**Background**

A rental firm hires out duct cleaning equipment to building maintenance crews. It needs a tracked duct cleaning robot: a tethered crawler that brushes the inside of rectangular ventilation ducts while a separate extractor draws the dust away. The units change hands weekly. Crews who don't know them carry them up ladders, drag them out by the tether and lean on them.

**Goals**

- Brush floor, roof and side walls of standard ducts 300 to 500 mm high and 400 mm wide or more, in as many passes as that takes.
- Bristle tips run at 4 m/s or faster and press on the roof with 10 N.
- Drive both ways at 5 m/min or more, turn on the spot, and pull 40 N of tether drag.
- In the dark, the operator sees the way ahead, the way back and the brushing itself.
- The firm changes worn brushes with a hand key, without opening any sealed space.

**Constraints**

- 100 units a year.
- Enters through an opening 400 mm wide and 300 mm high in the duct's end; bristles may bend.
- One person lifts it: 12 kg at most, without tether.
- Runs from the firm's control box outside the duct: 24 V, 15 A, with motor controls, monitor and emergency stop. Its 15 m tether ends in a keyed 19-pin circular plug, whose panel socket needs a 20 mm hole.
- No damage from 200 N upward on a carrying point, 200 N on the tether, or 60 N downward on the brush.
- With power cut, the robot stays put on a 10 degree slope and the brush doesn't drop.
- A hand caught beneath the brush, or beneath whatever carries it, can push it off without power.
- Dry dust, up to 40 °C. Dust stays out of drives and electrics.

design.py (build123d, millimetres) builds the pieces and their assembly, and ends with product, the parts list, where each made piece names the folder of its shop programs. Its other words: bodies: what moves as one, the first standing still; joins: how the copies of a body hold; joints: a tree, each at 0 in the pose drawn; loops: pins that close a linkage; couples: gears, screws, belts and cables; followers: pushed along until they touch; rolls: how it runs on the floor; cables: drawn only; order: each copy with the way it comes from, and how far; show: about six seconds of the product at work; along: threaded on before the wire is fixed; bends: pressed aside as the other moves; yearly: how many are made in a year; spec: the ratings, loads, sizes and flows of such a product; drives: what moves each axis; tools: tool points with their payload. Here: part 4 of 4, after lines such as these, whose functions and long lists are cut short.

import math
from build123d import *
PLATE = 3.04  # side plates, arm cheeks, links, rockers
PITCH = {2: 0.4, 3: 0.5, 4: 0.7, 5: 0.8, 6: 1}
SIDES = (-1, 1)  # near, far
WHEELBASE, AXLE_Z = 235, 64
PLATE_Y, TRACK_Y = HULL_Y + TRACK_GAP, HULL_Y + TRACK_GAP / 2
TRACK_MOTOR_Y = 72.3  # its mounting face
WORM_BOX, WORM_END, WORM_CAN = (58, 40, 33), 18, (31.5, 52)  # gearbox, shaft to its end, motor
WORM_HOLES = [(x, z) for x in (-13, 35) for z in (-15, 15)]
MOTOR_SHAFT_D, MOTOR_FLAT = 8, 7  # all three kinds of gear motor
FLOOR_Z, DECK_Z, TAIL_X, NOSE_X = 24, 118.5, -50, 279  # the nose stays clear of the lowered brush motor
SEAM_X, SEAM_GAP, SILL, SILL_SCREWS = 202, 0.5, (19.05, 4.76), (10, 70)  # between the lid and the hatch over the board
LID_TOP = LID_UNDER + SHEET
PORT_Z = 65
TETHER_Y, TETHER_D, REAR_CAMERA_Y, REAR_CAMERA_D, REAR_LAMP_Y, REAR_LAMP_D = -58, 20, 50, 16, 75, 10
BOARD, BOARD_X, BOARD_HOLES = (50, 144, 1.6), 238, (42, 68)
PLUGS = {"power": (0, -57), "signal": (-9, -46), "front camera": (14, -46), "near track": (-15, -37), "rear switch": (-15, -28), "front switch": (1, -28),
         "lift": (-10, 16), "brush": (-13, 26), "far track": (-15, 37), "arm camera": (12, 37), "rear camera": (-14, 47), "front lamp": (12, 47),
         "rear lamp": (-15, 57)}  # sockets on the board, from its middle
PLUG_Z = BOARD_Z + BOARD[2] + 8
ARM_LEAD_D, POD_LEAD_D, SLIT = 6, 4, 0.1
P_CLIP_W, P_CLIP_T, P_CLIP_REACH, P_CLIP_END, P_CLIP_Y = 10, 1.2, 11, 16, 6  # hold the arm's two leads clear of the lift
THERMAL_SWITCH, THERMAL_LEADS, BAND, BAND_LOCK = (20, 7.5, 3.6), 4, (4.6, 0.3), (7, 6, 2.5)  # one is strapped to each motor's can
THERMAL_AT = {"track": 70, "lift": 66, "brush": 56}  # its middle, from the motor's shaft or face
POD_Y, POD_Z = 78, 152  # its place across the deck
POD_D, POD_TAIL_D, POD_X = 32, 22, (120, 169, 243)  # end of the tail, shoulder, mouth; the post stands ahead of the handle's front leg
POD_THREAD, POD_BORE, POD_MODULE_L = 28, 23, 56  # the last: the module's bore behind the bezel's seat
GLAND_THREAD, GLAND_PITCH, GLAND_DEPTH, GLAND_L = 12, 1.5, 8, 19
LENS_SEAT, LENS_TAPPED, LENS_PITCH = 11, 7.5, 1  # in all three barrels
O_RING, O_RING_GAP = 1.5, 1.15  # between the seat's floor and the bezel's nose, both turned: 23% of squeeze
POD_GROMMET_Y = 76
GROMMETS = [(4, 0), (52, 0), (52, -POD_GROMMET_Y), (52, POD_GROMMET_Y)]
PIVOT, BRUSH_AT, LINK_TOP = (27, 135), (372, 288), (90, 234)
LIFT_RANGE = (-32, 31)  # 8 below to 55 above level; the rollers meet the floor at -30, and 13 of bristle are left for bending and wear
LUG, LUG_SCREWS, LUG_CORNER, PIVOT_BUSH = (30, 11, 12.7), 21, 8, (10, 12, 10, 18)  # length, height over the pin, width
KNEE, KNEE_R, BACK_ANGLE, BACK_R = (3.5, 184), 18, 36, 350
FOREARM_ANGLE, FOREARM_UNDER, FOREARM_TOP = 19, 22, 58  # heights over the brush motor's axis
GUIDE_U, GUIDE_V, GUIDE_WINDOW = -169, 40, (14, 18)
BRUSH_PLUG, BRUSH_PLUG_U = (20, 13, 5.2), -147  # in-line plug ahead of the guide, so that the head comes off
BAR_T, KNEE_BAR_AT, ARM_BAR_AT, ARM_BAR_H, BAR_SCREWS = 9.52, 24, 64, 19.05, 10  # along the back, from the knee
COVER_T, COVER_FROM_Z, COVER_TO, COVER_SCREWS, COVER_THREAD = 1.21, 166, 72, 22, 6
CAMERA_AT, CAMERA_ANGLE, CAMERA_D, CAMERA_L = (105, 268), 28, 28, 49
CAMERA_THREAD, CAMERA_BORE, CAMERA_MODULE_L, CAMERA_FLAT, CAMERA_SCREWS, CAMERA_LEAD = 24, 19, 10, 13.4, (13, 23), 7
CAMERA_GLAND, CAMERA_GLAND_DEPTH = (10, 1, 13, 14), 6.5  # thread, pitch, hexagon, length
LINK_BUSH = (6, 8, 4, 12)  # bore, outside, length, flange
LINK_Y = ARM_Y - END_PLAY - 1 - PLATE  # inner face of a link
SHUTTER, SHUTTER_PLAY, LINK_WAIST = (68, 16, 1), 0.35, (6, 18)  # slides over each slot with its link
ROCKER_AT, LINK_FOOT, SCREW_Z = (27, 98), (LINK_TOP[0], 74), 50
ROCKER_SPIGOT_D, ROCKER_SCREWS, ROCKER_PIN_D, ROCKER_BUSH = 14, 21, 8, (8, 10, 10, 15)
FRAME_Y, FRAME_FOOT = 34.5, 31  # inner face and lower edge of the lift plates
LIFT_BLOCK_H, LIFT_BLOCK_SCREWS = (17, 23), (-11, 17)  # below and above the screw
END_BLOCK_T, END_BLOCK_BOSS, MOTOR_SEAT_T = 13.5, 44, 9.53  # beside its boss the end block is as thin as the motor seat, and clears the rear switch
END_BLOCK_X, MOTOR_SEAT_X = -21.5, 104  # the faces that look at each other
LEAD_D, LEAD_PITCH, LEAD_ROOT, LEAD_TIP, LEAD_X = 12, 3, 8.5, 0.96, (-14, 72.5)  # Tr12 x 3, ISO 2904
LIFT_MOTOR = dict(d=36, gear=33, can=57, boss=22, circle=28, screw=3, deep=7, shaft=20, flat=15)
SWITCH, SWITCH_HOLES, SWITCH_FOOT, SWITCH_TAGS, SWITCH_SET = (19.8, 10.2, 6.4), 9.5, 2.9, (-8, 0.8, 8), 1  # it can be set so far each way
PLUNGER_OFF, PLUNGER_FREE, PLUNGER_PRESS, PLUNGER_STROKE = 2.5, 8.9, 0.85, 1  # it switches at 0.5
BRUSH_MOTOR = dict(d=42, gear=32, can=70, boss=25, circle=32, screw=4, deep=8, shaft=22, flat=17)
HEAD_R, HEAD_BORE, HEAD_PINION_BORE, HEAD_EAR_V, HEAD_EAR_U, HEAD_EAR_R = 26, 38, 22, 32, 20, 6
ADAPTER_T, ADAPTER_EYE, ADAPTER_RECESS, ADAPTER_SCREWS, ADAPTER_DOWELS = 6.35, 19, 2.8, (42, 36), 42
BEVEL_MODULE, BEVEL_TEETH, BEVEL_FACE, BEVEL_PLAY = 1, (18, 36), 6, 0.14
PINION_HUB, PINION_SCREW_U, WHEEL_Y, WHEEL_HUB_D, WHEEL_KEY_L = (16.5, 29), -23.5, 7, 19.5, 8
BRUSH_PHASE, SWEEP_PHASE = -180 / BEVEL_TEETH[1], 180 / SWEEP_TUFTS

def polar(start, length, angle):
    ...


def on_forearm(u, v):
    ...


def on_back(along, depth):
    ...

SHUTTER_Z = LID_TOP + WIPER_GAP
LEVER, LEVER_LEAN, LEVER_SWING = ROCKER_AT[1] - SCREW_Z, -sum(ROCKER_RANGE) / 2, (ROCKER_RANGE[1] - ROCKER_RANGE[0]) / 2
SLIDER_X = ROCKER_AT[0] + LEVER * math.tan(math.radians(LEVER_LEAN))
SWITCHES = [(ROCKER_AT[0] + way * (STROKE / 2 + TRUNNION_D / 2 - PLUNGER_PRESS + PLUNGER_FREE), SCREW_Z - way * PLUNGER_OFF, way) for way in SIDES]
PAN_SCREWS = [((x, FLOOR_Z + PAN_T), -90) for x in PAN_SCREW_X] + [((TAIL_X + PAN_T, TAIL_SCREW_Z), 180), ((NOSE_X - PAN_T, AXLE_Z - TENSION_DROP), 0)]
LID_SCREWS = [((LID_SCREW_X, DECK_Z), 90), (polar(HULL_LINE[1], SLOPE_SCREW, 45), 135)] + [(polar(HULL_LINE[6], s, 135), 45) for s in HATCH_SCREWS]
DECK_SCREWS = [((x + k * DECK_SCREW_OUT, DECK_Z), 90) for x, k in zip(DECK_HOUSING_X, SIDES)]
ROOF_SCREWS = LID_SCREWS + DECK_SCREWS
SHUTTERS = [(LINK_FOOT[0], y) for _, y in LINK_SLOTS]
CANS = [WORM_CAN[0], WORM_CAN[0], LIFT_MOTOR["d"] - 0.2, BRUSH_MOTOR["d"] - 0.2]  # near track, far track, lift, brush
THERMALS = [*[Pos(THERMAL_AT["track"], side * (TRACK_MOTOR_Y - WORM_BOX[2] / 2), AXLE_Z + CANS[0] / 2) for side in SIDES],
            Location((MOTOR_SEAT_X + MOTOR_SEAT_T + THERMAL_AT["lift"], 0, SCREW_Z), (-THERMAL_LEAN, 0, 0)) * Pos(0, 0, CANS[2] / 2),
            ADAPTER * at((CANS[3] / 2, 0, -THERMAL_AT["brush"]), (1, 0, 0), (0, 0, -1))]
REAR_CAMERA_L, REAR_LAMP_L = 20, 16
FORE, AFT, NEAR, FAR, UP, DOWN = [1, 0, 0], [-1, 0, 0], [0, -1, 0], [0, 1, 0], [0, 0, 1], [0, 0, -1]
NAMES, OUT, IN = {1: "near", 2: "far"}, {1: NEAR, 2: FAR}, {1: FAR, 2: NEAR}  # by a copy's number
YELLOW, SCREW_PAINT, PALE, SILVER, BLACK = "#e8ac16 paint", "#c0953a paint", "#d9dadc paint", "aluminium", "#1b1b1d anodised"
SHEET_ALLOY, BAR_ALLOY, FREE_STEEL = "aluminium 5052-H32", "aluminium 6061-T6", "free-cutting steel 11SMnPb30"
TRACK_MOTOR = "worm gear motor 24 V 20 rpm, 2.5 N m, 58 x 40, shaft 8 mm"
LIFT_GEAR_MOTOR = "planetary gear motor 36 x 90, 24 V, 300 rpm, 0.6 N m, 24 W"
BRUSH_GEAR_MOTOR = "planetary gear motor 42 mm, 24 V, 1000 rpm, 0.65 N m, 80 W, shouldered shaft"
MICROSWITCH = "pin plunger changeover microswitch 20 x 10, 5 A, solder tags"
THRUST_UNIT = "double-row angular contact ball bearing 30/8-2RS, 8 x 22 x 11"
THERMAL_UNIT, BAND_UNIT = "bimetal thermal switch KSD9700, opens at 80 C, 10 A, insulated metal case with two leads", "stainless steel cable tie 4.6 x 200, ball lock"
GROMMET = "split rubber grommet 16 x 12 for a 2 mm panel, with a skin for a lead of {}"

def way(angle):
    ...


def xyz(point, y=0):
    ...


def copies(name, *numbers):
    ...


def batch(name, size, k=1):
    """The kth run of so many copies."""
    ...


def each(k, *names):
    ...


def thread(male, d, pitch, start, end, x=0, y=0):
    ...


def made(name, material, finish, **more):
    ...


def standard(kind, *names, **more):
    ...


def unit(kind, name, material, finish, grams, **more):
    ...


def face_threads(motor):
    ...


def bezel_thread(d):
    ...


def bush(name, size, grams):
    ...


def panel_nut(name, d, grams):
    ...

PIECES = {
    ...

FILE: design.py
    **made("Pivot dowel", "stainless steel 303", "stainless steel"), **made("Wrist dowel", "stainless steel 303", "stainless steel"), **made("Forearm stay", BAR_ALLOY, SILVER),
    **made("Arm cheek", SHEET_ALLOY, YELLOW), **made("Knee bar", BAR_ALLOY, SILVER), **made("Arm bar", BAR_ALLOY, SILVER),
    **made("Knee cover", SHEET_ALLOY, "#8d8791 paint"), **made("Forearm", SHEET_ALLOY, YELLOW), **made("Wrist block", BAR_ALLOY, BLACK),
    **made("Lead guide", "acetal (POM)", "black plastic"),
    **made("Camera barrel", BAR_ALLOY, SILVER, threads=[thread(False, CAMERA_THREAD, LENS_PITCH, CAMERA_L, CAMERA_L - LENS_TAPPED)]),
    **made("Camera bezel", BAR_ALLOY, SILVER, threads=bezel_thread(CAMERA_THREAD)), **made("Camera window", "acrylic", "clear"),
    **made("Lens hood", BAR_ALLOY, BLACK), **made("Lens window", "acrylic", "clear"),
    **made("Head", BAR_ALLOY, BLACK), **made("Motor adapter", BAR_ALLOY, BLACK), **made("Bearing cap", BAR_ALLOY, BLACK),
    **made("Brush shaft", "steel C45", "blackened steel"), **made("Hub disc", BAR_ALLOY, "#a3a8ad anodised"),

    **standard("ISO7380 M3x6", "Board screw", "Cover screw"), **standard("ISO7380 M3x8", "Pan screw", "Lid screw", "Sill screw", "Guide screw", "Arm clip screw"),
    **standard("ISO7380 M3x8", "Stay screw", finish="zinc steel"),
    **standard("ISO7380 M3x10", "Deck screw", "Shutter screw", "Rocker screw", "Camera screw", "Cap screw"), **standard("ISO7380 M3x10", "Bar screw", finish=SCREW_PAINT),
    **standard("ISO7380 M4x8", "Anchor screw", "Keeper screw", "Clip screw", "Thrust screw"), **standard("ISO7380 M4x10", "Pulley screw", "Frame screw", "Head screw", "Hanger screw"),
    **standard("ISO7380 M4x12", "Post screw", "Lug screw", "Handle screw"), **standard("ISO7380 M4x12", "Wrist screw", finish=SCREW_PAINT), **standard("ISO7380 M4x30", "Housing screw"),
    **standard("ISO7380 M5x12", "Shaft screw"), **standard("ISO7380 M5x12", "Plate screw", finish=SCREW_PAINT), **standard("ISO7380 M5x16", "Pivot screw", finish=SCREW_PAINT),
    **standard("ISO7380 M6x60", "Lock bolt", finish="blackened steel"),
    **standard("ISO4762 M2x10", "Switch screw"), **standard("ISO7089 M2", "Switch washer"), **standard("ISO4035 M2", "Switch nut"),
    **standard("ISO4762 M3x16", "Lift motor screw"), **standard("ISO4762 M4x12", "Adapter screw"),
    **standard("ISO4762 M5x16", "Spacer screw"), **standard("ISO7380 M5x45", "Tension screw"),
    **standard("ISO10642 M4x12", "Brush motor screw"), **standard("ISO10642 M5x16", "Disc screw"),
    **standard("ISO4026 M4x5", "Pod set screw", "Pinion set screw"), **standard("ISO4026 M4x6", "Coupling set screw"),
    **standard("ISO4026 M3x3", "Module set screw"), **standard("ISO4026 M5x8", "Dog set screw"),
    **standard("ISO2338 3x8", "Pulley dowel", "Adapter dowel"),
    **unit("hardened dowel pin 6 m6 x 30, steel, ISO 8734", "Trunnion", "hardened steel, 60 HRC", "ground steel", 6.66),
    **standard("DIN6799 5", "Crank clip", "Link clip", finish="blackened steel"), **standard("DIN6799 6", "Rocker clip"), **standard("DIN6799 10", "Idler clip", finish="blackened steel"),
    **standard("CLINCH M4", "Anchor nut", "Hanger nut"), **standard("STANDOFF M3x8", "Standoff"),
    **standard("BEARING 6001", *[f"{place} bearing {ring} ring" for place in ("Drive", "Idler", "Head") for ring in ("inner", "outer")]),
    **unit(THRUST_UNIT, "Thrust bearing inner ring", "bearing steel", "steel", 6), **unit(THRUST_UNIT, "Thrust bearing outer ring", "bearing steel", "steel", 14),
    **standard("BEARING 688", "Steady bearing inner ring", "Steady bearing outer ring"),
    **standard(f"ORING {POD_BORE}x{O_RING}", "Pod O-ring"), **standard(f"ORING {CAMERA_BORE}x{O_RING}", "Camera O-ring"),
    **unit("large washer ISO7093 M5, 15 x 1", "Shaft washer", "mild steel", "blackened steel", 1.2),
    **standard("large washer ISO7093 M4, 12 x 1", "Thrust washer", "Keeper washer", material="mild steel", finish="zinc steel", grams=0.8),
    **standard("shim ring 3 x 6 x 1, steel, DIN 988", "Gasket stop", "Sill stop", material="mild steel", finish="steel", grams=0.16),
    **unit("shim ring 8 x 14 x 0.5, steel, DIN 988", "Pinion shim", "mild steel", "steel", 0.4),
    **unit("nylon P-clip 6 mm, 10 wide, M4, black", "Lead clip", "pa6", "black plastic", 0.65, flexible=True),
    **unit("nylon P-clip 6 mm, 10 wide, M3, grey", "Arm clip", "pa6", "#9a949e plastic", 0.65, flexible=True),
    **standard(THERMAL_UNIT, *[f"{motor} thermal switch" for motor in ("Track", "Lift", "Brush")], material="steel and brass", finish="nickel", grams=2.5),
    **standard(BAND_UNIT, *[f"{motor} motor band" for motor in ("Track", "Lift", "Brush")], material="stainless steel", finish="stainless steel", grams=1.8, flexible=True),
    **unit("parallel key DIN6885 A 4 x 4 x 16, steel C45", "Drive key", "steel C45", "steel", 1.9),
    **unit("parallel key DIN6885 A 4 x 4 x 8, steel C45", "Wheel key", "steel C45", "steel", 0.9),
    **bush("Pivot bush", PIVOT_BUSH, 0.7), **bush("Rocker bush", ROCKER_BUSH, 0.55), **bush("Foot bush", LINK_BUSH, 0.22), **bush("Top bush", LINK_BUSH, 0.22),
    **unit(GROMMET.format(ARM_LEAD_D), "Arm grommet", "rubber", "black rubber", 1.5, flexible=True),
    **unit(GROMMET.format(POD_LEAD_D), "Pod grommet", "rubber", "black rubber", 1.5, flexible=True),
    **unit("black nylon cable gland M10 x 1 for cables of 3 to 6.5 mm, IP68", "Camera gland", "pa6", "black plastic", 2.5, threads=[thread(True, *CAMERA_GLAND[:2], 0, -CAMERA_GLAND[0] / 2)]),
    **unit("hardened and ground shaft 8 e8 x 135", "Guide rod", "hardened shaft steel", "steel", 53),
    **unit("rotary shaft seal 12 x 22 x 7, type AS, nbr", "Lip seal", "rubber", "black rubber", 4.1),
    **unit("nickel-plated cable gland M12 x 1.5 for cables of 3 to 6.5 mm, IP68", "Pod gland", "brass", "nickel", 14, threads=[thread(True, GLAND_THREAD, GLAND_PITCH, 0, -6)]),
    **unit("circular panel socket, 19 pins, keyed, 5 A, M20 x 1, IP67", "Tether socket", "zinc alloy", "nickel", 22, threads=[thread(True, TETHER_D, 1, 0, 13)]),
    **unit("panel camera 12 V 0.7 W, M16 x 1, IP67", "Rear camera", "aluminium and glass", "black plastic", 14, threads=[thread(True, REAR_CAMERA_D, 1, 0, -REAR_CAMERA_L)]),
    **unit("panel LED lamp 12 V 1 W, M10 x 1, IP67", "Rear lamp", "aluminium and glass", "nickel", 6, threads=[thread(True, REAR_LAMP_D, 1, 0, -REAR_LAMP_L)]),
    **unit("keyed in-line plug and socket MR30, 3 poles, 15 A", "Brush plug", "pa6 and brass", "yellow plastic", 2.5),
    **panel_nut("Socket nut", TETHER_D, 3), **panel_nut("Rear camera nut", REAR_CAMERA_D, 2.4), **panel_nut("Rear lamp nut", REAR_LAMP_D, 1.4),
    **unit("bullet camera module 23 mm with a fixed lead of 0.5 m and plug, 12 V 0.7 W", "Driving camera", "aluminium and glass", "black plastic", 32),
    **unit("LED flood lamp module 23 mm with a fixed lead of 0.5 m and plug, 12 V 3 W", "Head lamp", "aluminium and glass", "white plastic", 36),
    **unit("bullet camera module 19 mm with LED ring, a fixed lead of 0.6 m and plug, 12 V 1.2 W", "Arm camera", "aluminium and glass", "black plastic", 9),
    **unit(TRACK_MOTOR, "Track motor", "zinc alloy and steel", "zinc alloy", 390, threads=[thread(False, 4, PITCH[4], 0, -6, x, y) for x, y in WORM_HOLES]),
    **unit(TRACK_MOTOR, "Track motor shaft", "steel", "steel", 18.7),
    **unit(LIFT_GEAR_MOTOR, "Lift motor", "steel and zinc", "steel", 367, threads=face_threads(LIFT_MOTOR)), **unit(LIFT_GEAR_MOTOR, "Lift motor shaft", "steel C45", "steel", 11),

    **unit(BRUSH_GEAR_MOTOR, "Brush motor", "steel and zinc", "blackened steel", 550, threads=face_threads(BRUSH_MOTOR)),
    **unit(BRUSH_GEAR_MOTOR, "Brush motor cover", "aluminium", PALE, 20), **unit(BRUSH_GEAR_MOTOR, "Brush motor shaft", "steel C45", "steel", 11.5),
    **unit("bevel gear module 1, 18 teeth, bore 8, hardened steel", "Bevel pinion", "steel C45", "blackened steel", 19,
           threads=[{"male": False, "d": 4, "pitch": PITCH[4], "from": [PINION_HUB[0] / 2, 0, -PINION_SCREW_U], "to": [MOTOR_SHAFT_D / 2, 0, -PINION_SCREW_U]}]),
    **unit("bevel gear module 1, 36 teeth, bore 12 with keyway, hardened steel", "Bevel wheel", "steel C45", "blackened steel", 36),
    **unit(MICROSWITCH, "Limit switch", "pbt", "black plastic", 1.6), **unit(MICROSWITCH, "Limit plunger", "pbt", "red plastic", 0.02),
    **unit("timing belt T10, toothed on both sides, 25 wide, endless, 850 long, 85 teeth", "Track belt", "rubber", "#3c3d3f rubber", 130, flexible=True),
    **unit("duct roller brush 190 x 106, nylon bristles splayed 8 past one end of a plastic hub, bore 10 with flat", "Core brush", "nylon", "black plastic", 270),
    **unit("duct end brush 355, splayed nylon bristles in a plastic hub 12 wide, bore 10 with flat", "Sweep brush", "nylon", "black plastic", 45),
}


def wheel(k):
    """What is screwed to the kth hub: the drive pulleys are 1 and 2, the idlers 3 and 4."""
    return [*batch("Pulley half", 2, k), *batch("Pulley screw", 4, k), f"Pulley dowel-{k}"]


BODIES = {"frame": ["Hull pan-1"]}
for k, name in NAMES.items():
    BODIES[f"{name} pulley"] = [*each(k, "Drive hub", "Drive shaft", "Track motor shaft", "Motor dog", "Dog set screw", "Cross disc", "Drive key", "Shaft washer", "Shaft screw"),
                                *wheel(k), *batch("Drive bearing inner ring", 2, k)]
    BODIES[f"{name} idler"] = [f"Idler hub-{k}", *wheel(k + 2), *batch("Idler bearing outer ring", 2, k)]
    BODIES[f"{name} link"] = each(k, "Link", "Foot bush", "Top bush")
    BODIES[f"{name} shutter"] = each(k, "Shutter", "Link wiper")
BODIES.update({
    "lead screw": [*each(1, "Lead screw", "Thrust bearing inner ring", "Steady bearing inner ring", "Thrust washer", "Thrust screw", "Coupling disc", "Lift motor shaft"),
                   *batch("Coupling", 2), *batch("Coupling set screw", 2)],
    "slider": ["Slider-1", *batch("Trunnion", 2)],
    "rocker": ["Rocker hub-1", *batch("Rocker screw", 4), *[c for k in NAMES for c in each(k, "Rocker", "Rocker bush", "Crank pin", "Crank clip")]],
    "rear plunger": ["Limit plunger-1"], "front plunger": ["Limit plunger-2"],
    "arm": [*each(1, "Forearm", "Pivot pin", "Knee bar", "Arm bar", "Knee cover", "Wrist block", "Lead guide", "Link pin", "Link clip", "Link sleeve", "Camera barrel", "Camera gland", "Arm camera",
                  "Arm clip", "Arm clip screw", "Forearm stay", "Lens hood", "Lens window", "Brush thermal switch", "Brush motor band",
                  "Camera O-ring", "Camera window", "Camera bezel", "Head", "Motor adapter", "Brush motor", "Brush motor cover", "Brush plug"), "Module set screw-3",
            *[c for k in NAMES for c in each(k, "Arm cheek", "Pivot dowel", "Pivot screw", "Stay screw", "Guide screw", "Camera screw",
                                             "Adapter dowel", "Bearing cap", "Head bearing outer ring", "Lip seal")],
            *[c for name in ("Wrist dowel", "Wrist screw", "Head screw", "Adapter screw", "Brush motor screw") for c in batch(name, 4)],
            *batch("Cover screw", 3), *batch("Bar screw", 6), *batch("Cap screw", 6)],
    "brush": [*each(1, "Brush shaft", "Bevel wheel", "Wheel key"), *[c for k in NAMES for c in each(k, "Head bearing inner ring", "Core brush", "Sweep brush", "Hub disc", "Disc screw")]],
    "pinion": each(1, "Bevel pinion", "Pinion shim", "Pinion set screw", "Brush motor shaft"),
})

# Every other screw that turns or shakes has the same thread-locker as the disc screws, and the seams between pan and walls have a bead of sealant; neither is listed
JOINS = [[c, "Hull pan-1", "press"] for c in batch("Standoff", 6) + batch("Anchor nut", 2)] + [[c, "Lid-1", "snap"] for c in batch("Arm grommet", 2) + batch("Pod grommet", 2)]
JOINS += [["Steady bearing outer ring-1", "Steady-1", "press"], ["Lid gasket-1", "Lid-1", "glue"], ["Hatch gasket-1", "Hatch-1", "glue"]]
# The windows and the hood are bonded all round with a clear, elastic sealant
JOINS += [[f"{a}-1", f"{b}-1", "glue"] for a, b in (("Camera window", "Camera bezel"), ("Lens hood", "Camera window"), ("Lens window", "Lens hood"))]
MOTORS = [("Track", 1), ("Track", 2), ("Lift", 1), ("Brush", 1)]
JOINS += [[f"{motor} motor band-{k}", f"{motor} {part}-{k}", "tie"] for motor, k in MOTORS for part in ("motor", "thermal switch")]
for k in NAMES:
    JOINS += [[f"{a}-{k}", f"{b}-{k}", "press"] for a, b in (("Axle cup", "Side plate"), ("Pulley dowel", "Drive hub"), ("Pivot bush", "Pivot lug"), ("Foot bush", "Link"),
                                                           ("Top bush", "Link"), ("Lip seal", "Bearing cap"), ("Head bearing outer ring", "Bearing cap"))]
    JOINS += [[f"Pulley dowel-{k + 2}", f"Idler hub-{k}", "press"], [f"Trunnion-{k}", "Slider-1", "press"], [f"Rocker bush-{k}", "Rocker hub-1", "press"],
              [f"Hanger nut-{k}", f"{NAMES[k].title()} lift plate-1", "press"], [f"Adapter dowel-{k}", "Head-1", "press"], [f"Drive bearing outer ring-{2 * k - 1}", f"Bearing housing-{k}", "press"]]
    JOINS += [[f"Link wiper-{k}", f"Shutter-{k}", "glue"], [f"Pod window-{k}", f"Pod bezel-{k}", "glue"]]
    JOINS += [[f"Disc screw-{k}", "Brush shaft-1", "glue"]]  # a thread-locker that a key undoes
    JOINS += [[c, f"Idler hub-{k}", "press"] for c in batch("Idler bearing outer ring", 2, k)]


def hinge(name, on, moves, point, axis=NEAR, **more):
    return {"name": name, "type": "hinge", "on": on, "moves": moves, "at": point, "axis": axis, **more}


# Each idler also slides 15 each way in its slots, drawn by its tension screw and clamped by its lock bolt; it stands here as set and locked
JOINTS = [joint for side, name in zip(SIDES, NAMES.values()) for joint in (
    hinge(f"{name} track", "frame", f"{name} pulley", [0, side * TRACK_Y, AXLE_Z], FAR),
    hinge(f"{name} idler", "frame", f"{name} idler", [WHEELBASE, side * TRACK_Y, AXLE_Z], FAR))]
JOINTS += [
    hinge("lift", "frame", "arm", xyz(PIVOT), range=list(LIFT_RANGE)),
    hinge("brush", "arm", "brush", xyz(BRUSH_AT)),
    hinge("pinion", "arm", "pinion", xyz(on_forearm(-HEAD_R, 0)), way(FOREARM_ANGLE)),
    hinge("rocker", "frame", "rocker", xyz(ROCKER_AT)),
    *[hinge(f"{name} link", "rocker", f"{name} link", xyz(LINK_FOOT, side * (LINK_Y + PLATE / 2))) for side, name in zip(SIDES, NAMES.values())],
    {"name": "slider", "type": "slide", "on": "frame", "moves": "slider", "at": [SLIDER_X, 0, SCREW_Z], "axis": FORE},
    *[{"name": f"{name} shutter", "type": "slide", "on": "frame", "moves": f"{name} shutter", "at": [x, y, SHUTTER_Z + SHUTTER[2] / 2], "axis": FORE}
      for name, (x, y) in zip(NAMES.values(), SHUTTERS)],
    hinge("lead screw", "frame", "lead screw", [END_BLOCK_X, 0, SCREW_Z], FORE),
    *[{"name": f"{name} plunger", "type": "slide", "on": "frame", "moves": f"{name} plunger", "at": [x - side * PLUNGER_FREE, SWITCH[2] / 2 - FRAME_Y, SCREW_Z],
       "axis": [side, 0, 0], "range": [0, 1]} for name, (x, _, side) in zip(("rear", "front"), SWITCHES)],
]


def put(what, way_in=None, travel=30, **more):
    step = {"put": [what] if isinstance(what, str) else what, **more}
    return {**step, "from": way_in, "travel": travel} if way_in else step


def group(name, *steps):
    return {"group": name, "steps": list(steps)}


def rings(place, n):
    return each(n, f"{place} bearing inner ring", f"{place} bearing outer ring")


def pulley_steps(k, n):
    return [put(f"Pulley dowel-{n}", IN[k]), put(f"Pulley half-{2 * n - 1}", IN[k], 40), put(f"Pulley half-{2 * n}", IN[k], 40), put(batch("Pulley screw", 4, n), IN[k])]


def thermal_steps(motor, k, side):
    return [put(f"{motor} thermal switch-{k}", side, 10), put(f"{motor} motor band-{k}", in_place="tied")]


def track_steps(k):
    out, inside, name = OUT[k], IN[k], NAMES[k]
    lower_screws, rear_screw, front_screw = batch("Spacer screw", 2, 2 * k - 1), *batch("Spacer screw", 2, 2 * k)
    return [
        group(f"{name} motor", put(each(k, "Track motor", "Track motor shaft")), put(f"Motor dog-{k}", out), put(f"Dog set screw-{k}", FORE, 10), *thermal_steps("Track", k, UP)),
        group(f"{name} drive", put(f"Bearing housing-{k}"), put(rings("Drive", 2 * k - 1), out), put(f"Drive shaft-{k}", inside, 65), put(f"Drive key-{k}", FORE, 10),
              put(f"Cross disc-{k}", inside), put(f"@{name} motor", inside)),
        put(f"@{name} drive", inside, 45), put(batch("Housing screw", 4, k), out, 35),
        put([*batch("Rail spacer", 2, k), f"Plate spacer-{2 * k - 1}"], out), put([*lower_screws, rear_screw], inside), put(each(k, "Upper rail", "Lower rail"), out, 40),
        put(f"Plate spacer-{2 * k}", out, 40), put(front_screw, inside),
        group(f"{name} pulley", put(f"Drive hub-{k}"), *pulley_steps(k, k)),
        put(f"@{name} pulley", out, 40), put(rings("Drive", 2 * k), out), put(f"Shaft washer-{k}", out), put(f"Shaft screw-{k}", out),
        group(f"{name} idler", put(f"Idler hub-{k}"), *pulley_steps(k, k + 2), put(rings("Idler", 2 * k - 1), inside), put(rings("Idler", 2 * k), out),
              put(f"Idler axle-{k}", inside, 45), put(f"Idler clip-{k}", AFT, 20)),
        put(f"Tension block-{k}", inside), put(f"Tension screw-{k}", FORE, 55), put(f"@{name} idler", out), put(f"Lock bolt-{k}", out, 65),
        put(f"Track belt-{k}", in_place="wound"),  # with the idler set back it is slipped on the rear pulley, between the lips and over the idler, and then tensioned
        group(f"{name} side", put(f"Side plate-{k}"), put(f"Axle cup-{k}", inside)),
        put(f"@{name} side", out), put(batch("Plate screw", 4, k), out),
    ]


def lens_order(module, kind, k, mouth):
    """The module goes in from the mouth behind its own lead, whose plug drops out at the back; the gland is then slid on over the plug."""
    return [put(f"{kind} barrel-{k}"), put(module, mouth, 75), put(f"{kind} O-ring-{k}", mouth), put(f"@{kind} bezel {k}", mouth), put(f"{kind} gland-{k}", [-v for v in mouth])]


def bezel_group(kind, k, mouth, *more):
    return group(f"{kind} bezel {k}", put(f"{kind} bezel-{k}"), *[put(c, mouth, 10) for c in (f"{kind} window-{k}", *more)])


def cover_steps(name, side):
    """The cover on that side of the seam takes its gasket, and the gasket its rings."""
    return [put(f"{name}-1"), put(f"{name} gasket-1", DOWN), put(batch("Sill stop", 2, 1 + (side > 0)), DOWN, 12),
            *[put(batch("Gasket stop", 2, n), way(angle + 180), 12) for n, ((x, _), angle) in enumerate(ROOF_SCREWS, 1) if side * (x - SEAM_X) > 0]]


def edge_screws(name, screws):
    ways = list(dict.fromkeys(angle for _, angle in screws))
    return [put([c for n, (_, a) in enumerate(screws, 1) if a == angle for c in batch(name, 2, n)], way(angle), 12) for angle in ways]


ALONG_ARM, DOWN_ARM, ARM_UP, ARM_UNDER = way(FOREARM_ANGLE), way(FOREARM_ANGLE + 180), way(FOREARM_ANGLE + 90), way(FOREARM_ANGLE - 90)
ORDER = [
    put("Hull pan-1"), put(batch("Standoff", 6), DOWN), put(batch("Anchor nut", 2), FORE), put("Near wall-1", NEAR), put("Far wall-1", FAR), *edge_screws("Pan screw", PAN_SCREWS),
    put("Tether socket-1", FORE), put(each(1, "Socket nut", "Rear camera", "Rear lamp", "Tether anchor"), AFT), put(each(1, "Rear camera nut", "Rear lamp nut"), FORE),
    put(batch("Anchor screw", 2), AFT), put("Board-1", UP, 15), put(batch("Board screw", 6), UP, 10),
    *track_steps(1), *track_steps(2),
    # A 6 mm setting pin through both rockers' eyes holds them in line while their screws are tightened; it comes out before the links go on
    group("rocker", put("Rocker hub-1"), *[step for k in NAMES for step in (put(f"Rocker-{k}", OUT[k]), put(f"Rocker bush-{k}", OUT[k]))],
          *[put(batch("Rocker screw", 2, k), OUT[k]) for k in NAMES], *[step for k in NAMES for step in (
        group(f"{NAMES[k]} link", put(f"Link-{k}"), put(f"Foot bush-{k}", IN[k])), put(f"@{NAMES[k]} link", OUT[k]), put(f"Crank pin-{k}", OUT[k], 15), put(f"Crank clip-{k}", FORE, 15))]),
    group("lift drive", put("Motor seat-1"), put(each(1, "Lift motor", "Lift motor shaft"), FORE), put(batch("Lift motor screw", 4), AFT),
          put("Coupling-2", AFT), put("Coupling set screw-2", DOWN, 10), *thermal_steps("Lift", 1, FAR)),
    group("steady", put("Steady-1"), put(rings("Steady", 1), FORE)),
    group("slider", put("Slider-1"), *[put(f"Trunnion-{k}", OUT[k]) for k in NAMES]),  # pressed in on an anvil, before the slider meets screw and rods
    group("lift unit", put("End block-1"), put(rings("Thrust", 1), FORE), put(batch("Keeper washer", 2), FORE), put(batch("Keeper screw", 2), FORE), put("Lead screw-1", FORE),
          put("Thrust washer-1", AFT), put("Thrust screw-1", AFT), put("@slider", FORE, 80, lead=LEAD_PITCH, at=[SLIDER_X, 0, SCREW_Z]), put(batch("Guide rod", 2), FORE, 80),
          put("@steady", FORE, 45), put("Coupling-1", FORE), put("Coupling set screw-1", FAR, 10), put("Coupling disc-1", FORE), put("@lift drive", FORE)),
    *[bezel_group("Pod", k, FORE) for k in NAMES],
    *[group(f"{NAMES[k]} pod", *lens_order(module, "Pod", k, FORE), put(f"Module set screw-{k}", DOWN, 8)) for k, module in zip(NAMES, ("Driving camera-1", "Head lamp-1"))],
    group("near lift plate", put("Near lift plate-1"), put("Hanger nut-1", DOWN, 10), *[put(each(k, "Limit switch", "Limit plunger"), FAR, 20) for k in NAMES],
          put(batch("Switch screw", 4), NEAR, 15), put(batch("Switch washer", 4), FAR, 10), put(batch("Switch nut", 4), FAR, 10)),
    group("far lift plate", put("Far lift plate-1"), put("Hanger nut-2", DOWN, 10)),
    *[group(f"{NAMES[k]} shutter", put(f"Shutter-{k}"), put(f"Link wiper-{k}", DOWN)) for k in NAMES],
    group("brush drive", put("Motor adapter-1"), put(each(1, "Brush motor", "Brush motor cover", "Brush motor shaft"), DOWN_ARM), put(batch("Brush motor screw", 4), ALONG_ARM),
          put("Pinion shim-1", ALONG_ARM), put("Bevel pinion-1", ALONG_ARM), put("Pinion set screw-1", FAR, 10), *thermal_steps("Brush", 1, ARM_UP)),
    group("brush shaft", put("Brush shaft-1"), put("Wheel key-1", way(FOREARM_ANGLE + BRUSH_PHASE), 10), put("Bevel wheel-1", NEAR, 115)),
    *[group(f"{NAMES[k]} cap", put(f"Bearing cap-{k}"), put(rings("Head", k), IN[k]), put(f"Lip seal-{k}", OUT[k])) for k in NAMES],
    group("head", put("Head-1"), put(batch("Adapter dowel", 2), DOWN_ARM), put("@brush drive", DOWN_ARM), put(batch("Adapter screw", 4), DOWN_ARM, 15),
          put("@far cap", FAR), put(batch("Cap screw", 3, 2), FAR), put("@brush shaft", NEAR, 145), put("@near cap", NEAR, 105), put(batch("Cap screw", 3, 1), NEAR)),
    bezel_group("Camera", 1, way(CAMERA_ANGLE), "Lens hood-1", "Lens window-1"),
    group("camera", *lens_order("Arm camera-1", "Camera", 1, way(CAMERA_ANGLE)), put("Module set screw-3", way(CAMERA_ANGLE - 90), 8),
          put("Wrist block-1", way(CAMERA_ANGLE - 90)), put(batch("Camera screw", 2), way(CAMERA_ANGLE - 90))),
    group("arm", put("Forearm-1"), put("Lead guide-1", ARM_UNDER, 40), put(batch("Guide screw", 2), ARM_UP), put("Brush plug-1", ARM_UNDER),
          put("Forearm stay-1", ARM_UNDER, 40), *[put(f"Stay screw-{k}", OUT[k], 12) for k in NAMES], put("@head", ARM_UNDER),
          *[put(batch("Head screw", 2, k), OUT[k], 12) for k in NAMES], put("@camera", ARM_UP, 50),
          put("Arm cheek-1", NEAR), put(batch("Wrist dowel", 2, 1), NEAR), put(batch("Wrist screw", 2, 1), NEAR), put(each(1, "Knee bar", "Arm bar"), FAR), put(batch("Bar screw", 3, 1), NEAR),
          put("Arm cheek-2", FAR), put(batch("Wrist dowel", 2, 2), FAR), put(batch("Wrist screw", 2, 2), FAR), put(batch("Bar screw", 3, 2), FAR),
          put("Knee cover-1", way(BACK_ANGLE + 90)), put([*batch("Cover screw", 3), "Arm clip-1"], way(BACK_ANGLE + 90)), put("Arm clip screw-1", way(BACK_ANGLE + 90))),
    group("deck", *cover_steps("Lid", -1), put("Sill-1", DOWN), put(batch("Sill screw", 2, 1), UP, 10), put(batch("Pod grommet", 2), UP, 10),
          *[put(f"@{name} lift plate", DOWN) for name in NAMES.values()], put(batch("Pivot lug", 2), UP), put(batch("Lug screw", 4), DOWN),
          *[put(f"Pivot bush-{k}", OUT[k], 15) for k in NAMES], put("Pivot pin-1", NEAR, 55),
          put("Deck housing-1", UP), put(batch("Hanger screw", 2), UP), put(batch("Handle", 2), UP), put(batch("Handle screw", 4), DOWN),
          put(batch("Pod post", 2), FORE, 80), put(batch("Post screw", 4), DOWN),
          put("@rocker", DOWN, 215), put("Rocker pin-1", NEAR, 80), put("Rocker clip-1", AFT, 15), *[put(f"@{name} shutter", UP, 125) for name in NAMES.values()],
          put(batch("Shutter keeper", 2), UP, 125), put(batch("Shutter screw", 4), DOWN, 12), *[put(f"Top bush-{k}", OUT[k], 10) for k in NAMES],
          # The arm lies beside the deck. Its two leads hang through the lid, and are clipped to the lift unit while that is still outside
          group("wired lift unit", put("@lift unit"), put(batch("Lead clip", 2), UP, 10), put(batch("Clip screw", 2), UP, 15)),
          put("@wired lift unit", DOWN, 50), *[put(batch("Frame screw", 4, k), OUT[k]) for k in NAMES], put(batch("Arm grommet", 2), UP, 10),
          put("@arm", UP, 130), *[put(f"Pivot {part}-{k}", OUT[k], 20) for k in NAMES for part in ("dowel", "screw")],
          put("Link sleeve-1", UP, 15), put("Link pin-1", FAR, 65), put("Link clip-1", AFT, 15)),
    put("@deck", UP, 100), *edge_screws("Deck screw", DECK_SCREWS),
    *[put(f"@{name} pod", FORE, 130) for name in NAMES.values()], put(batch("Pod set screw", 2), UP, 8),
    group("hatch", *cover_steps("Hatch", 1)), put("@hatch", way(15), 80), put(batch("Sill screw", 2, 2), UP, 10), *edge_screws("Lid screw", LID_SCREWS),  # once every lead is plugged to the board
    *[put(f"{name}-{k}", OUT[k], 85) for k in NAMES for name in ("Core brush", "Sweep brush", "Hub disc", "Disc screw")],
]


def wire(d, finish, *points):
    """A cable through the points: (place, direction), or (place, direction, body)."""
    return {"d": d, "finish": finish, "through": [[(body or ["frame"])[0], list(point), list(direction)] for point, direction, *body in points]}


def lead(d, plug, *points, core=0, finish="black rubber"):
    """A lead that rises from its socket on the board, turns aft and goes on through the points."""
    x, y, bow = BOARD_X + PLUGS[plug][0] + core, PLUGS[plug][1], 3.6 * d
    return wire(d, finish, ([x, y, PLUG_Z], UP), ([x - bow, y, PLUG_Z + bow], AFT), *points)


def on_arm(point, y, angle, across=0):
    return xyz(point, y), [way(angle)[0], across, way(angle)[2]], "arm"


def in_forearm(d, finish, *points):
    """A wire from the in-line plug, or between two points beyond it: (along, over the motor's axis, across, turn)."""
    return wire(d, finish, *[on_arm(on_forearm(u, v), y, FOREARM_ANGLE + turn) for u, v, y, turn in points])


def thermal_lead(place, k):
    """Where one of its two leads leaves a thermal switch."""
    return tuple((place * Pos(THERMAL_SWITCH[0] / 2, k * THERMAL_LEADS / 2, THERMAL_SWITCH[2] / 2)).position)


def to_track_motor(side, name, switch):
    """The red core goes to the lower tag, and the black one through the thermal switch to the upper."""
    x, y, (lower, upper) = TRACK_TAGS[0], side * TRACK_TAGS[1], [AXLE_Z + k * TRACK_TAGS[2] for k in SIDES]
    return [lead(2, f"{name} track", ((x, y, lower), AFT), core=-1.25, finish=RED),
            lead(2, f"{name} track", ((x + 20, y + side * 4, upper + 7), AFT), (thermal_lead(switch, side), AFT), core=1.25, finish=DARK),
            wire(2, DARK, (thermal_lead(switch, -side), FORE), ((x + 2, y - side * 2, upper + 14), FORE), ((x + 9, y - side, upper + 7), DOWN), ((x + 2, y, upper), AFT), ((x, y, upper), AFT))]


def through_clip(side):
    return [((MOTOR_SEAT_X + run, side * P_CLIP_Y, SCREW_Z + LIFT_BLOCK_H[1] + P_CLIP_T + ARM_LEAD_D / 2), AFT) for run in (25, -2)]


def to_switch(x, z, side, k):
    """Along the floor and up to the tag k of a limit switch; the middle one is reached past the end of the lowest."""
    tag_x, y = x + side * (8 if k else 10), SWITCH_Y + 2.5 * k
    return [((135, SWITCH_Y + 2 * k - 3 * side, 28.5), AFT), ((tag_x + 8, y, 28.5), AFT), ((tag_x, y, 36.5), UP), ((tag_x, y, z - side * SWITCH_TAGS[1 - side * k]), UP)]


def to_tail(y, z, end_x, end_y):
    """Along the floor, under the track motor, and up to a fitting in the tail."""
    return [((160, y, z), AFT), ((-6, end_y, z), AFT), ((end_x + 7, end_y, 48), (-0.5, 0, 1)), ((end_x, end_y, PORT_Z - 2), (-0.5, 0, 1))]


def to_pod(side):
    x, y, pod_y = GROMMETS[2][0], side * POD_GROMMET_Y, side * POD_Y
    return [((170, y, 96), AFT), ((x + 14, y, 96), AFT), ((x, y, 110), UP), ((x, y, POD_Z - 14), UP), ((x + 14, pod_y, POD_Z), FORE), ((POD_X[2] - LENS_SEAT - POD_MODULE_L, pod_y, POD_Z), FORE)]


RED, DARK, GREY = "red plastic", "black plastic", "#9a949e plastic"
CORES = ((-1, RED), (1, DARK))
TRACK_TAGS = WORM_BOX[0] - WORM_END + WORM_CAN[1] + 8, TRACK_MOTOR_Y - WORM_BOX[2] / 2, WORM_CAN[0] / 3
LIFT_TAGS = MOTOR_SEAT_X + MOTOR_SEAT_T + LIFT_MOTOR["gear"] + LIFT_MOTOR["can"] + 6, LIFT_MOTOR["d"] / 3
OUTLET_U, OUTLET_V = -HEAD_R - ADAPTER_T - BRUSH_MOTOR["gear"] - BRUSH_MOTOR["can"] + 9, BRUSH_MOTOR["d"] / 2 + 4
SWITCH_Y, PLUG_ENDS = SWITCH[2] / 2 - FRAME_Y, [BRUSH_PLUG_U + k * BRUSH_PLUG[0] / 2 for k in SIDES]
THERMAL_U, THERMAL_V = -HEAD_R - ADAPTER_T - THERMAL_AT["brush"] - THERMAL_SWITCH[0] / 2, (CANS[3] + THERMAL_SWITCH[2]) / 2
CLIP_DEPTH = -COVER_T - P_CLIP_T - ARM_LEAD_D / 2
ON_KNEE = [on_arm(on_back(along, CLIP_DEPTH), COVER_SCREWS / 2 - P_CLIP_REACH, BACK_ANGLE) for along in (ARM_BAR_AT - P_CLIP_W / 2, COVER_TO)]
# The leads are made up before they go in. Their keyed JST plugs for the board (14.5 across at most) pass the lid's holes of 16, and split grommets close these.
# The modules of the pods and the arm camera come with their leads fixed. The keyed plug of each, 1.25 in pitch and 5.5 across, passes the barrel and its open gland
# on the bench, and goes to the board under the open hatch; no closed barrel holds a plug.
# The rear camera and lamp have the same plugs and pin-outs as the front ones; none of them fits a socket of the motors' lines.
# These plugs, the ring tag and the tie that holds the brush lead at the cheek's two holes aren't drawn
# The arm camera's lead is gripped by a clip in the hull, a clip on the knee and its gland. Between the two clips it bows out to the far side: that is its slack for the lowered arm.
# It is one lead from board to camera; a grey sleeve is shrunk on it as far as the end of the knee cover.
CABLES = [
    lead(7, "power", *to_tail(-58, 34, -37, TETHER_Y), core=12), lead(4, "signal", *to_tail(-48, 34, -37, TETHER_Y + 6)),
    *[lead(2.5, "power", *to_tail(-68 + 1.5 * k, 34, -37, TETHER_Y - 6.5 + 1.3 * k), core=4 + 2 * k, finish=colour) for k, colour in CORES],
    lead(3, "rear camera", *to_tail(REAR_CAMERA_Y, 34, TAIL_X + REAR_CAMERA_L + 1, REAR_CAMERA_Y)), lead(3, "rear lamp", *to_tail(62, 34, TAIL_X + REAR_LAMP_L + 1, REAR_LAMP_Y)),
    lead(POD_LEAD_D, "front camera", *to_pod(-1)), lead(POD_LEAD_D, "front lamp", *to_pod(1)),
    *[cable for side, name, switch in zip(SIDES, NAMES.values(), THERMALS) for cable in to_track_motor(side, name, switch)],
    lead(2, "lift", ((LIFT_TAGS[0] + 4, 6, SCREW_Z - 4), (0, -1, -1)), ((LIFT_TAGS[0] - 1, 0, SCREW_Z - LIFT_TAGS[1]), (-1, -0.5, -1)), core=-1.25, finish=RED),
    lead(2, "lift", (thermal_lead(THERMALS[2], 1), AFT), core=1.25, finish=DARK),
    wire(2, DARK, (thermal_lead(THERMALS[2], -1), FORE), ((LIFT_TAGS[0], 18, SCREW_Z + LIFT_TAGS[1]), FORE),
         ((LIFT_TAGS[0] + 9, 9, SCREW_Z + LIFT_TAGS[1]), NEAR), ((LIFT_TAGS[0], 0, SCREW_Z + LIFT_TAGS[1]), AFT)),
    *[lead(1.6, f"{name} switch", *to_switch(x, z, side, k), core=2.5 * k, finish=colour)
      for name, (x, z, side) in zip(("rear", "front"), SWITCHES) for k, colour in (*CORES, (0, "blue plastic"))],
    lead(ARM_LEAD_D, "brush", *through_clip(-1), ((GROMMETS[1][0] + 22, -2, 88), (-1, 0, 0.5)), ((GROMMETS[1][0], 0, 112), UP), ((GROMMETS[1][0], 0, LID_TOP + 3), UP),
         on_arm((42, 176), 6, 80), on_arm((70, 210), 9, 30), on_arm(on_forearm(-250, 30), 9, 25), on_arm(on_forearm(GUIDE_U - 14, GUIDE_V), 0, FOREARM_ANGLE),
         on_arm(on_forearm(PLUG_ENDS[0], GUIDE_V), 0, FOREARM_ANGLE)),
    in_forearm(2, "green plastic", (PLUG_ENDS[1], GUIDE_V, 0, 0), (OUTLET_U + 32, GUIDE_V - 3, 0, 0), (OUTLET_U + 70, GUIDE_V - 8, 17, -10),
               (-HEAD_R - ADAPTER_T - 1, ADAPTER_SCREWS[0] / 2 + 4, ADAPTER_SCREWS[1] / 2, -20)),
    in_forearm(3, RED, (PLUG_ENDS[1], GUIDE_V, -4, 0), (OUTLET_U + 14, OUTLET_V + 21, -6, 0), (OUTLET_U + 24.5, OUTLET_V + 10.5, -6, -90),
               (OUTLET_U + 14, OUTLET_V, -6, 180), (OUTLET_U, OUTLET_V, -4, 180)),
    in_forearm(3, DARK, (PLUG_ENDS[1], GUIDE_V, 4, 0), (OUTLET_U + 9, OUTLET_V + 6, 0, -42), (THERMAL_U, THERMAL_V, -THERMAL_LEADS / 2, 0)),
    in_forearm(3, DARK, (THERMAL_U, THERMAL_V, THERMAL_LEADS / 2, 180), (OUTLET_U, OUTLET_V, 4, 180)),
    lead(ARM_LEAD_D, "arm camera", ((185, 28, 78), (-1, -0.4, 0.1)), *through_clip(1), ((GROMMETS[0][0] + 23, 2, 78), AFT), ((GROMMETS[0][0], 0, 101), UP), ((GROMMETS[0][0], 0, LID_TOP + 3), UP),
         ([KNEE[0] - 4, 20, 152], (-0.15, 1, 0.8), "arm"), on_arm(on_back(0, -4), 44, BACK_ANGLE + 25), on_arm(on_back(30, CLIP_DEPTH), 20, BACK_ANGLE, -1.7),
         *ON_KNEE, finish=GREY),
    wire(ARM_LEAD_D, "black rubber", ON_KNEE[-1], *[on_arm(polar(CAMERA_AT, along, CAMERA_ANGLE), 0, CAMERA_ANGLE) for along in (-CAMERA_GLAND[3], CAMERA_L - LENS_SEAT - CAMERA_MODULE_L)]),
]

product = {
    "name": "Tracked duct cleaning robot",
    "yearly": 100,
    "pieces": PIECES,
    "bodies": BODIES,
    "joins": JOINS,
    "joints": JOINTS,
    "loops": [*[{"between": [f"{name} link", "arm"], "at": xyz(LINK_TOP, side * (LINK_Y + PLATE / 2)), "axis": NEAR} for side, name in zip(SIDES, NAMES.values())],
              *[{"between": [f"{name} link", f"{name} shutter"], "type": "slot", "at": [x, y, SHUTTER_Z + SHUTTER[2] / 2], "axis": NEAR, "along": UP}
                for name, (x, y) in zip(NAMES.values(), SHUTTERS)],
              # This slot has one flank only, on which the arm's weight keeps the trunnions
              {"between": ["rocker", "slider"], "type": "slot", "at": [SLIDER_X, 0, SCREW_Z], "axis": NEAR, "along": way(LEVER_LEAN - 90)}],
    # One belt lies on both halves of a pulley, and is listed for each. The motors drive the pinion and the lead screw, which are listed as following
    "couples": [*[{"follows": f"{name} idler", "drive": f"{name} track", "between": copies("Pulley half", n + 4, n), "belt": f"Track belt-{k}"}
                  for k, name in NAMES.items() for n in (2 * k - 1, 2 * k)],
                {"follows": "pinion", "drive": "brush", "ratio": BEVEL_TEETH[1] / BEVEL_TEETH[0], "between": ["Bevel pinion-1", "Bevel wheel-1"]},
                {"follows": "lead screw", "drive": "slider", "ratio": -360 / LEAD_PITCH, "between": ["Lead screw-1", "Slider-1"]}],
    "followers": [{"joint": f"{name} plunger", "between": [f"Limit plunger-{k}", "Trunnion-1"], "toward": -1} for k, name in ((1, "rear"), (2, "front"))],
    "bends": [[f"Link wiper-{k}", f"Link-{k}"] for k in NAMES],
    # The lift's 0.6 N m gives 450 N at the slider, and 18 N m where the linkage is weakest; the brush's 0.65 N m goes through 2 : 1.
    # The lift only raises. The arm comes down by its weight alone, which is 20 N on the floor and 42 N on a finger over the hatch, and there a hand lifts it off without power. Nearer the pivot it takes too much: 151 N at 50 mm.
    "drives": [*[{"joint": f"{name} track", "by": each(k, "Track motor", "Track motor shaft"), "rated": 2.5, "peak": 5, "speed": 96} for k, name in NAMES.items()],
               {"joint": "lift", "by": each(1, "Lift motor", "Lift motor shaft"), "rated": 18, "peak": 36, "speed": 14},
               {"joint": "brush", "by": each(1, "Brush motor", "Brush motor shaft"), "rated": 1.2, "peak": 2.4, "speed": 3000}],
    "tools": [{"on": "Brush shaft-1", "at": xyz(BRUSH_AT), "payload_kg": 1}],
    "rolls": {"along": FORE, "wheels": [[f"{name} {part}", f"Pulley half-{2 * k + n}"] for k, name in NAMES.items() for part, n in (("track", -1), ("idler", 3))]},
    # The electrics. The control box stands outside the duct, at the end of a 15 m tether to the 19-pin socket in the tail, and is left out.
    #   Rails   24 V, 15 A: the box's fused mains supply. It feeds four PWM bridges in the box through a contactor, which the emergency stop drops and a reset button sets again.
    #           24 V, 1 A: the same supply, through a 1 A fuse of its own in the box, ahead of the tether; "signal" lead to J2, fuse F5 and diode D3 on the board.
    #                      It drives nothing, and stays on after an emergency stop, so that the operator still sees.
    #           12 V, 1 A: converter U1 on the board; cameras and lamps take 0.55 A.
    #   Near track motor   0.6 A, 1.2 A peak   bridge 1, "power" lead to J1.1 and J1.2, F1, "near track" leads from J3
    #   Far track motor    0.6 A, 1.2 A peak   bridge 2, "power" lead to J1.3 and J1.4, F2, "far track" leads from J4
    #   Brush motor        4.5 A, 9 A peak     bridge 3, two pins of the socket to a pole, two single wires to J1.5 and J1.6, F3, "brush" lead from J5 through the arm
    #   Lift motor         1 A, 2 A peak       bridge 4, "power" lead to J1.7 and J1.8, F4, "lift" leads from J6
    #   Limit switches     one changeover in each line of the lift motor: pressed, it opens the line and brakes the motor through D4 or D5 within 0.25 of the
    #                      slider's travel; D1 or D2 lets it back off. "front switch" leads from J7 (arm up), "rear switch" leads from J8 (arm down)
    #   Cameras            12 V and video: "front camera" lead from J9, "arm camera" from J10, "rear camera" from J11; the video goes out by J2 to the box's monitor
    #   Lamps              12 V: "front lamp" lead from J12, "rear lamp" from J13
    #   Earth              J2.3 drains static: from the hull by the board's screws, and from the head, which the plastic bushes insulate, by the brush lead's third core
    #   Overload           each motor has a thermal switch on its can, in its black core: it opens at 80 C, whatever the current, and closes again when the motor has cooled.
    #                      A bridge limits the current to the peak, and cuts out after 2 s at that limit or 20 s over the rated current, until it is reset.
    #                      An open line only stops it until its stick has been back at rest: a cooled motor doesn't start by itself, and the lift backs off a limit switch with no reset.
    #   Short circuit      F1 to F4 are self-resetting PTC fuses for the wiring. They hold 0.75, 0.75, 6 and 1.25 A, so the rated currents pass in a hull at 40 C too.
    #   Wires              the brush's two singles are AWG 16 (1.3 mm2), with which JST VH plugs bear 10 A; the "power" lead has six cores of 0.5 mm2 for 2 A at most,
    #                      the "brush" lead three of 1 mm2 and a 15 A in-line plug in the forearm. XH plugs bear 3 A.
    # There are no brakes and no encoders: the worm gears and the lead screw lock themselves, and a bridge at rest shorts its motor.
    "cables": CABLES,
    "order": ORDER,
    "show": [{"move": {"brush": 1080, "lift": -17, "roll": 100}, "seconds": 1.5}, {"move": {"brush": 3600, "lift": 31, "roll": 400}, "seconds": 3.5},
             {"move": {"brush": 4680, "lift": 10, "roll": 500}, "seconds": 1.5}],
    "spec": {"grams": 8700, "volts": 24,
             "loads": [{"on": "Handle-1", "newtons": 200, "way": UP}, {"on": "Tether anchor-1", "newtons": 200, "way": AFT},  # carried, or hauled back by its tether, with a jerk
                       {"on": "Brush shaft-1", "newtons": 60, "way": DOWN}]},  # what tips it on its nose
}
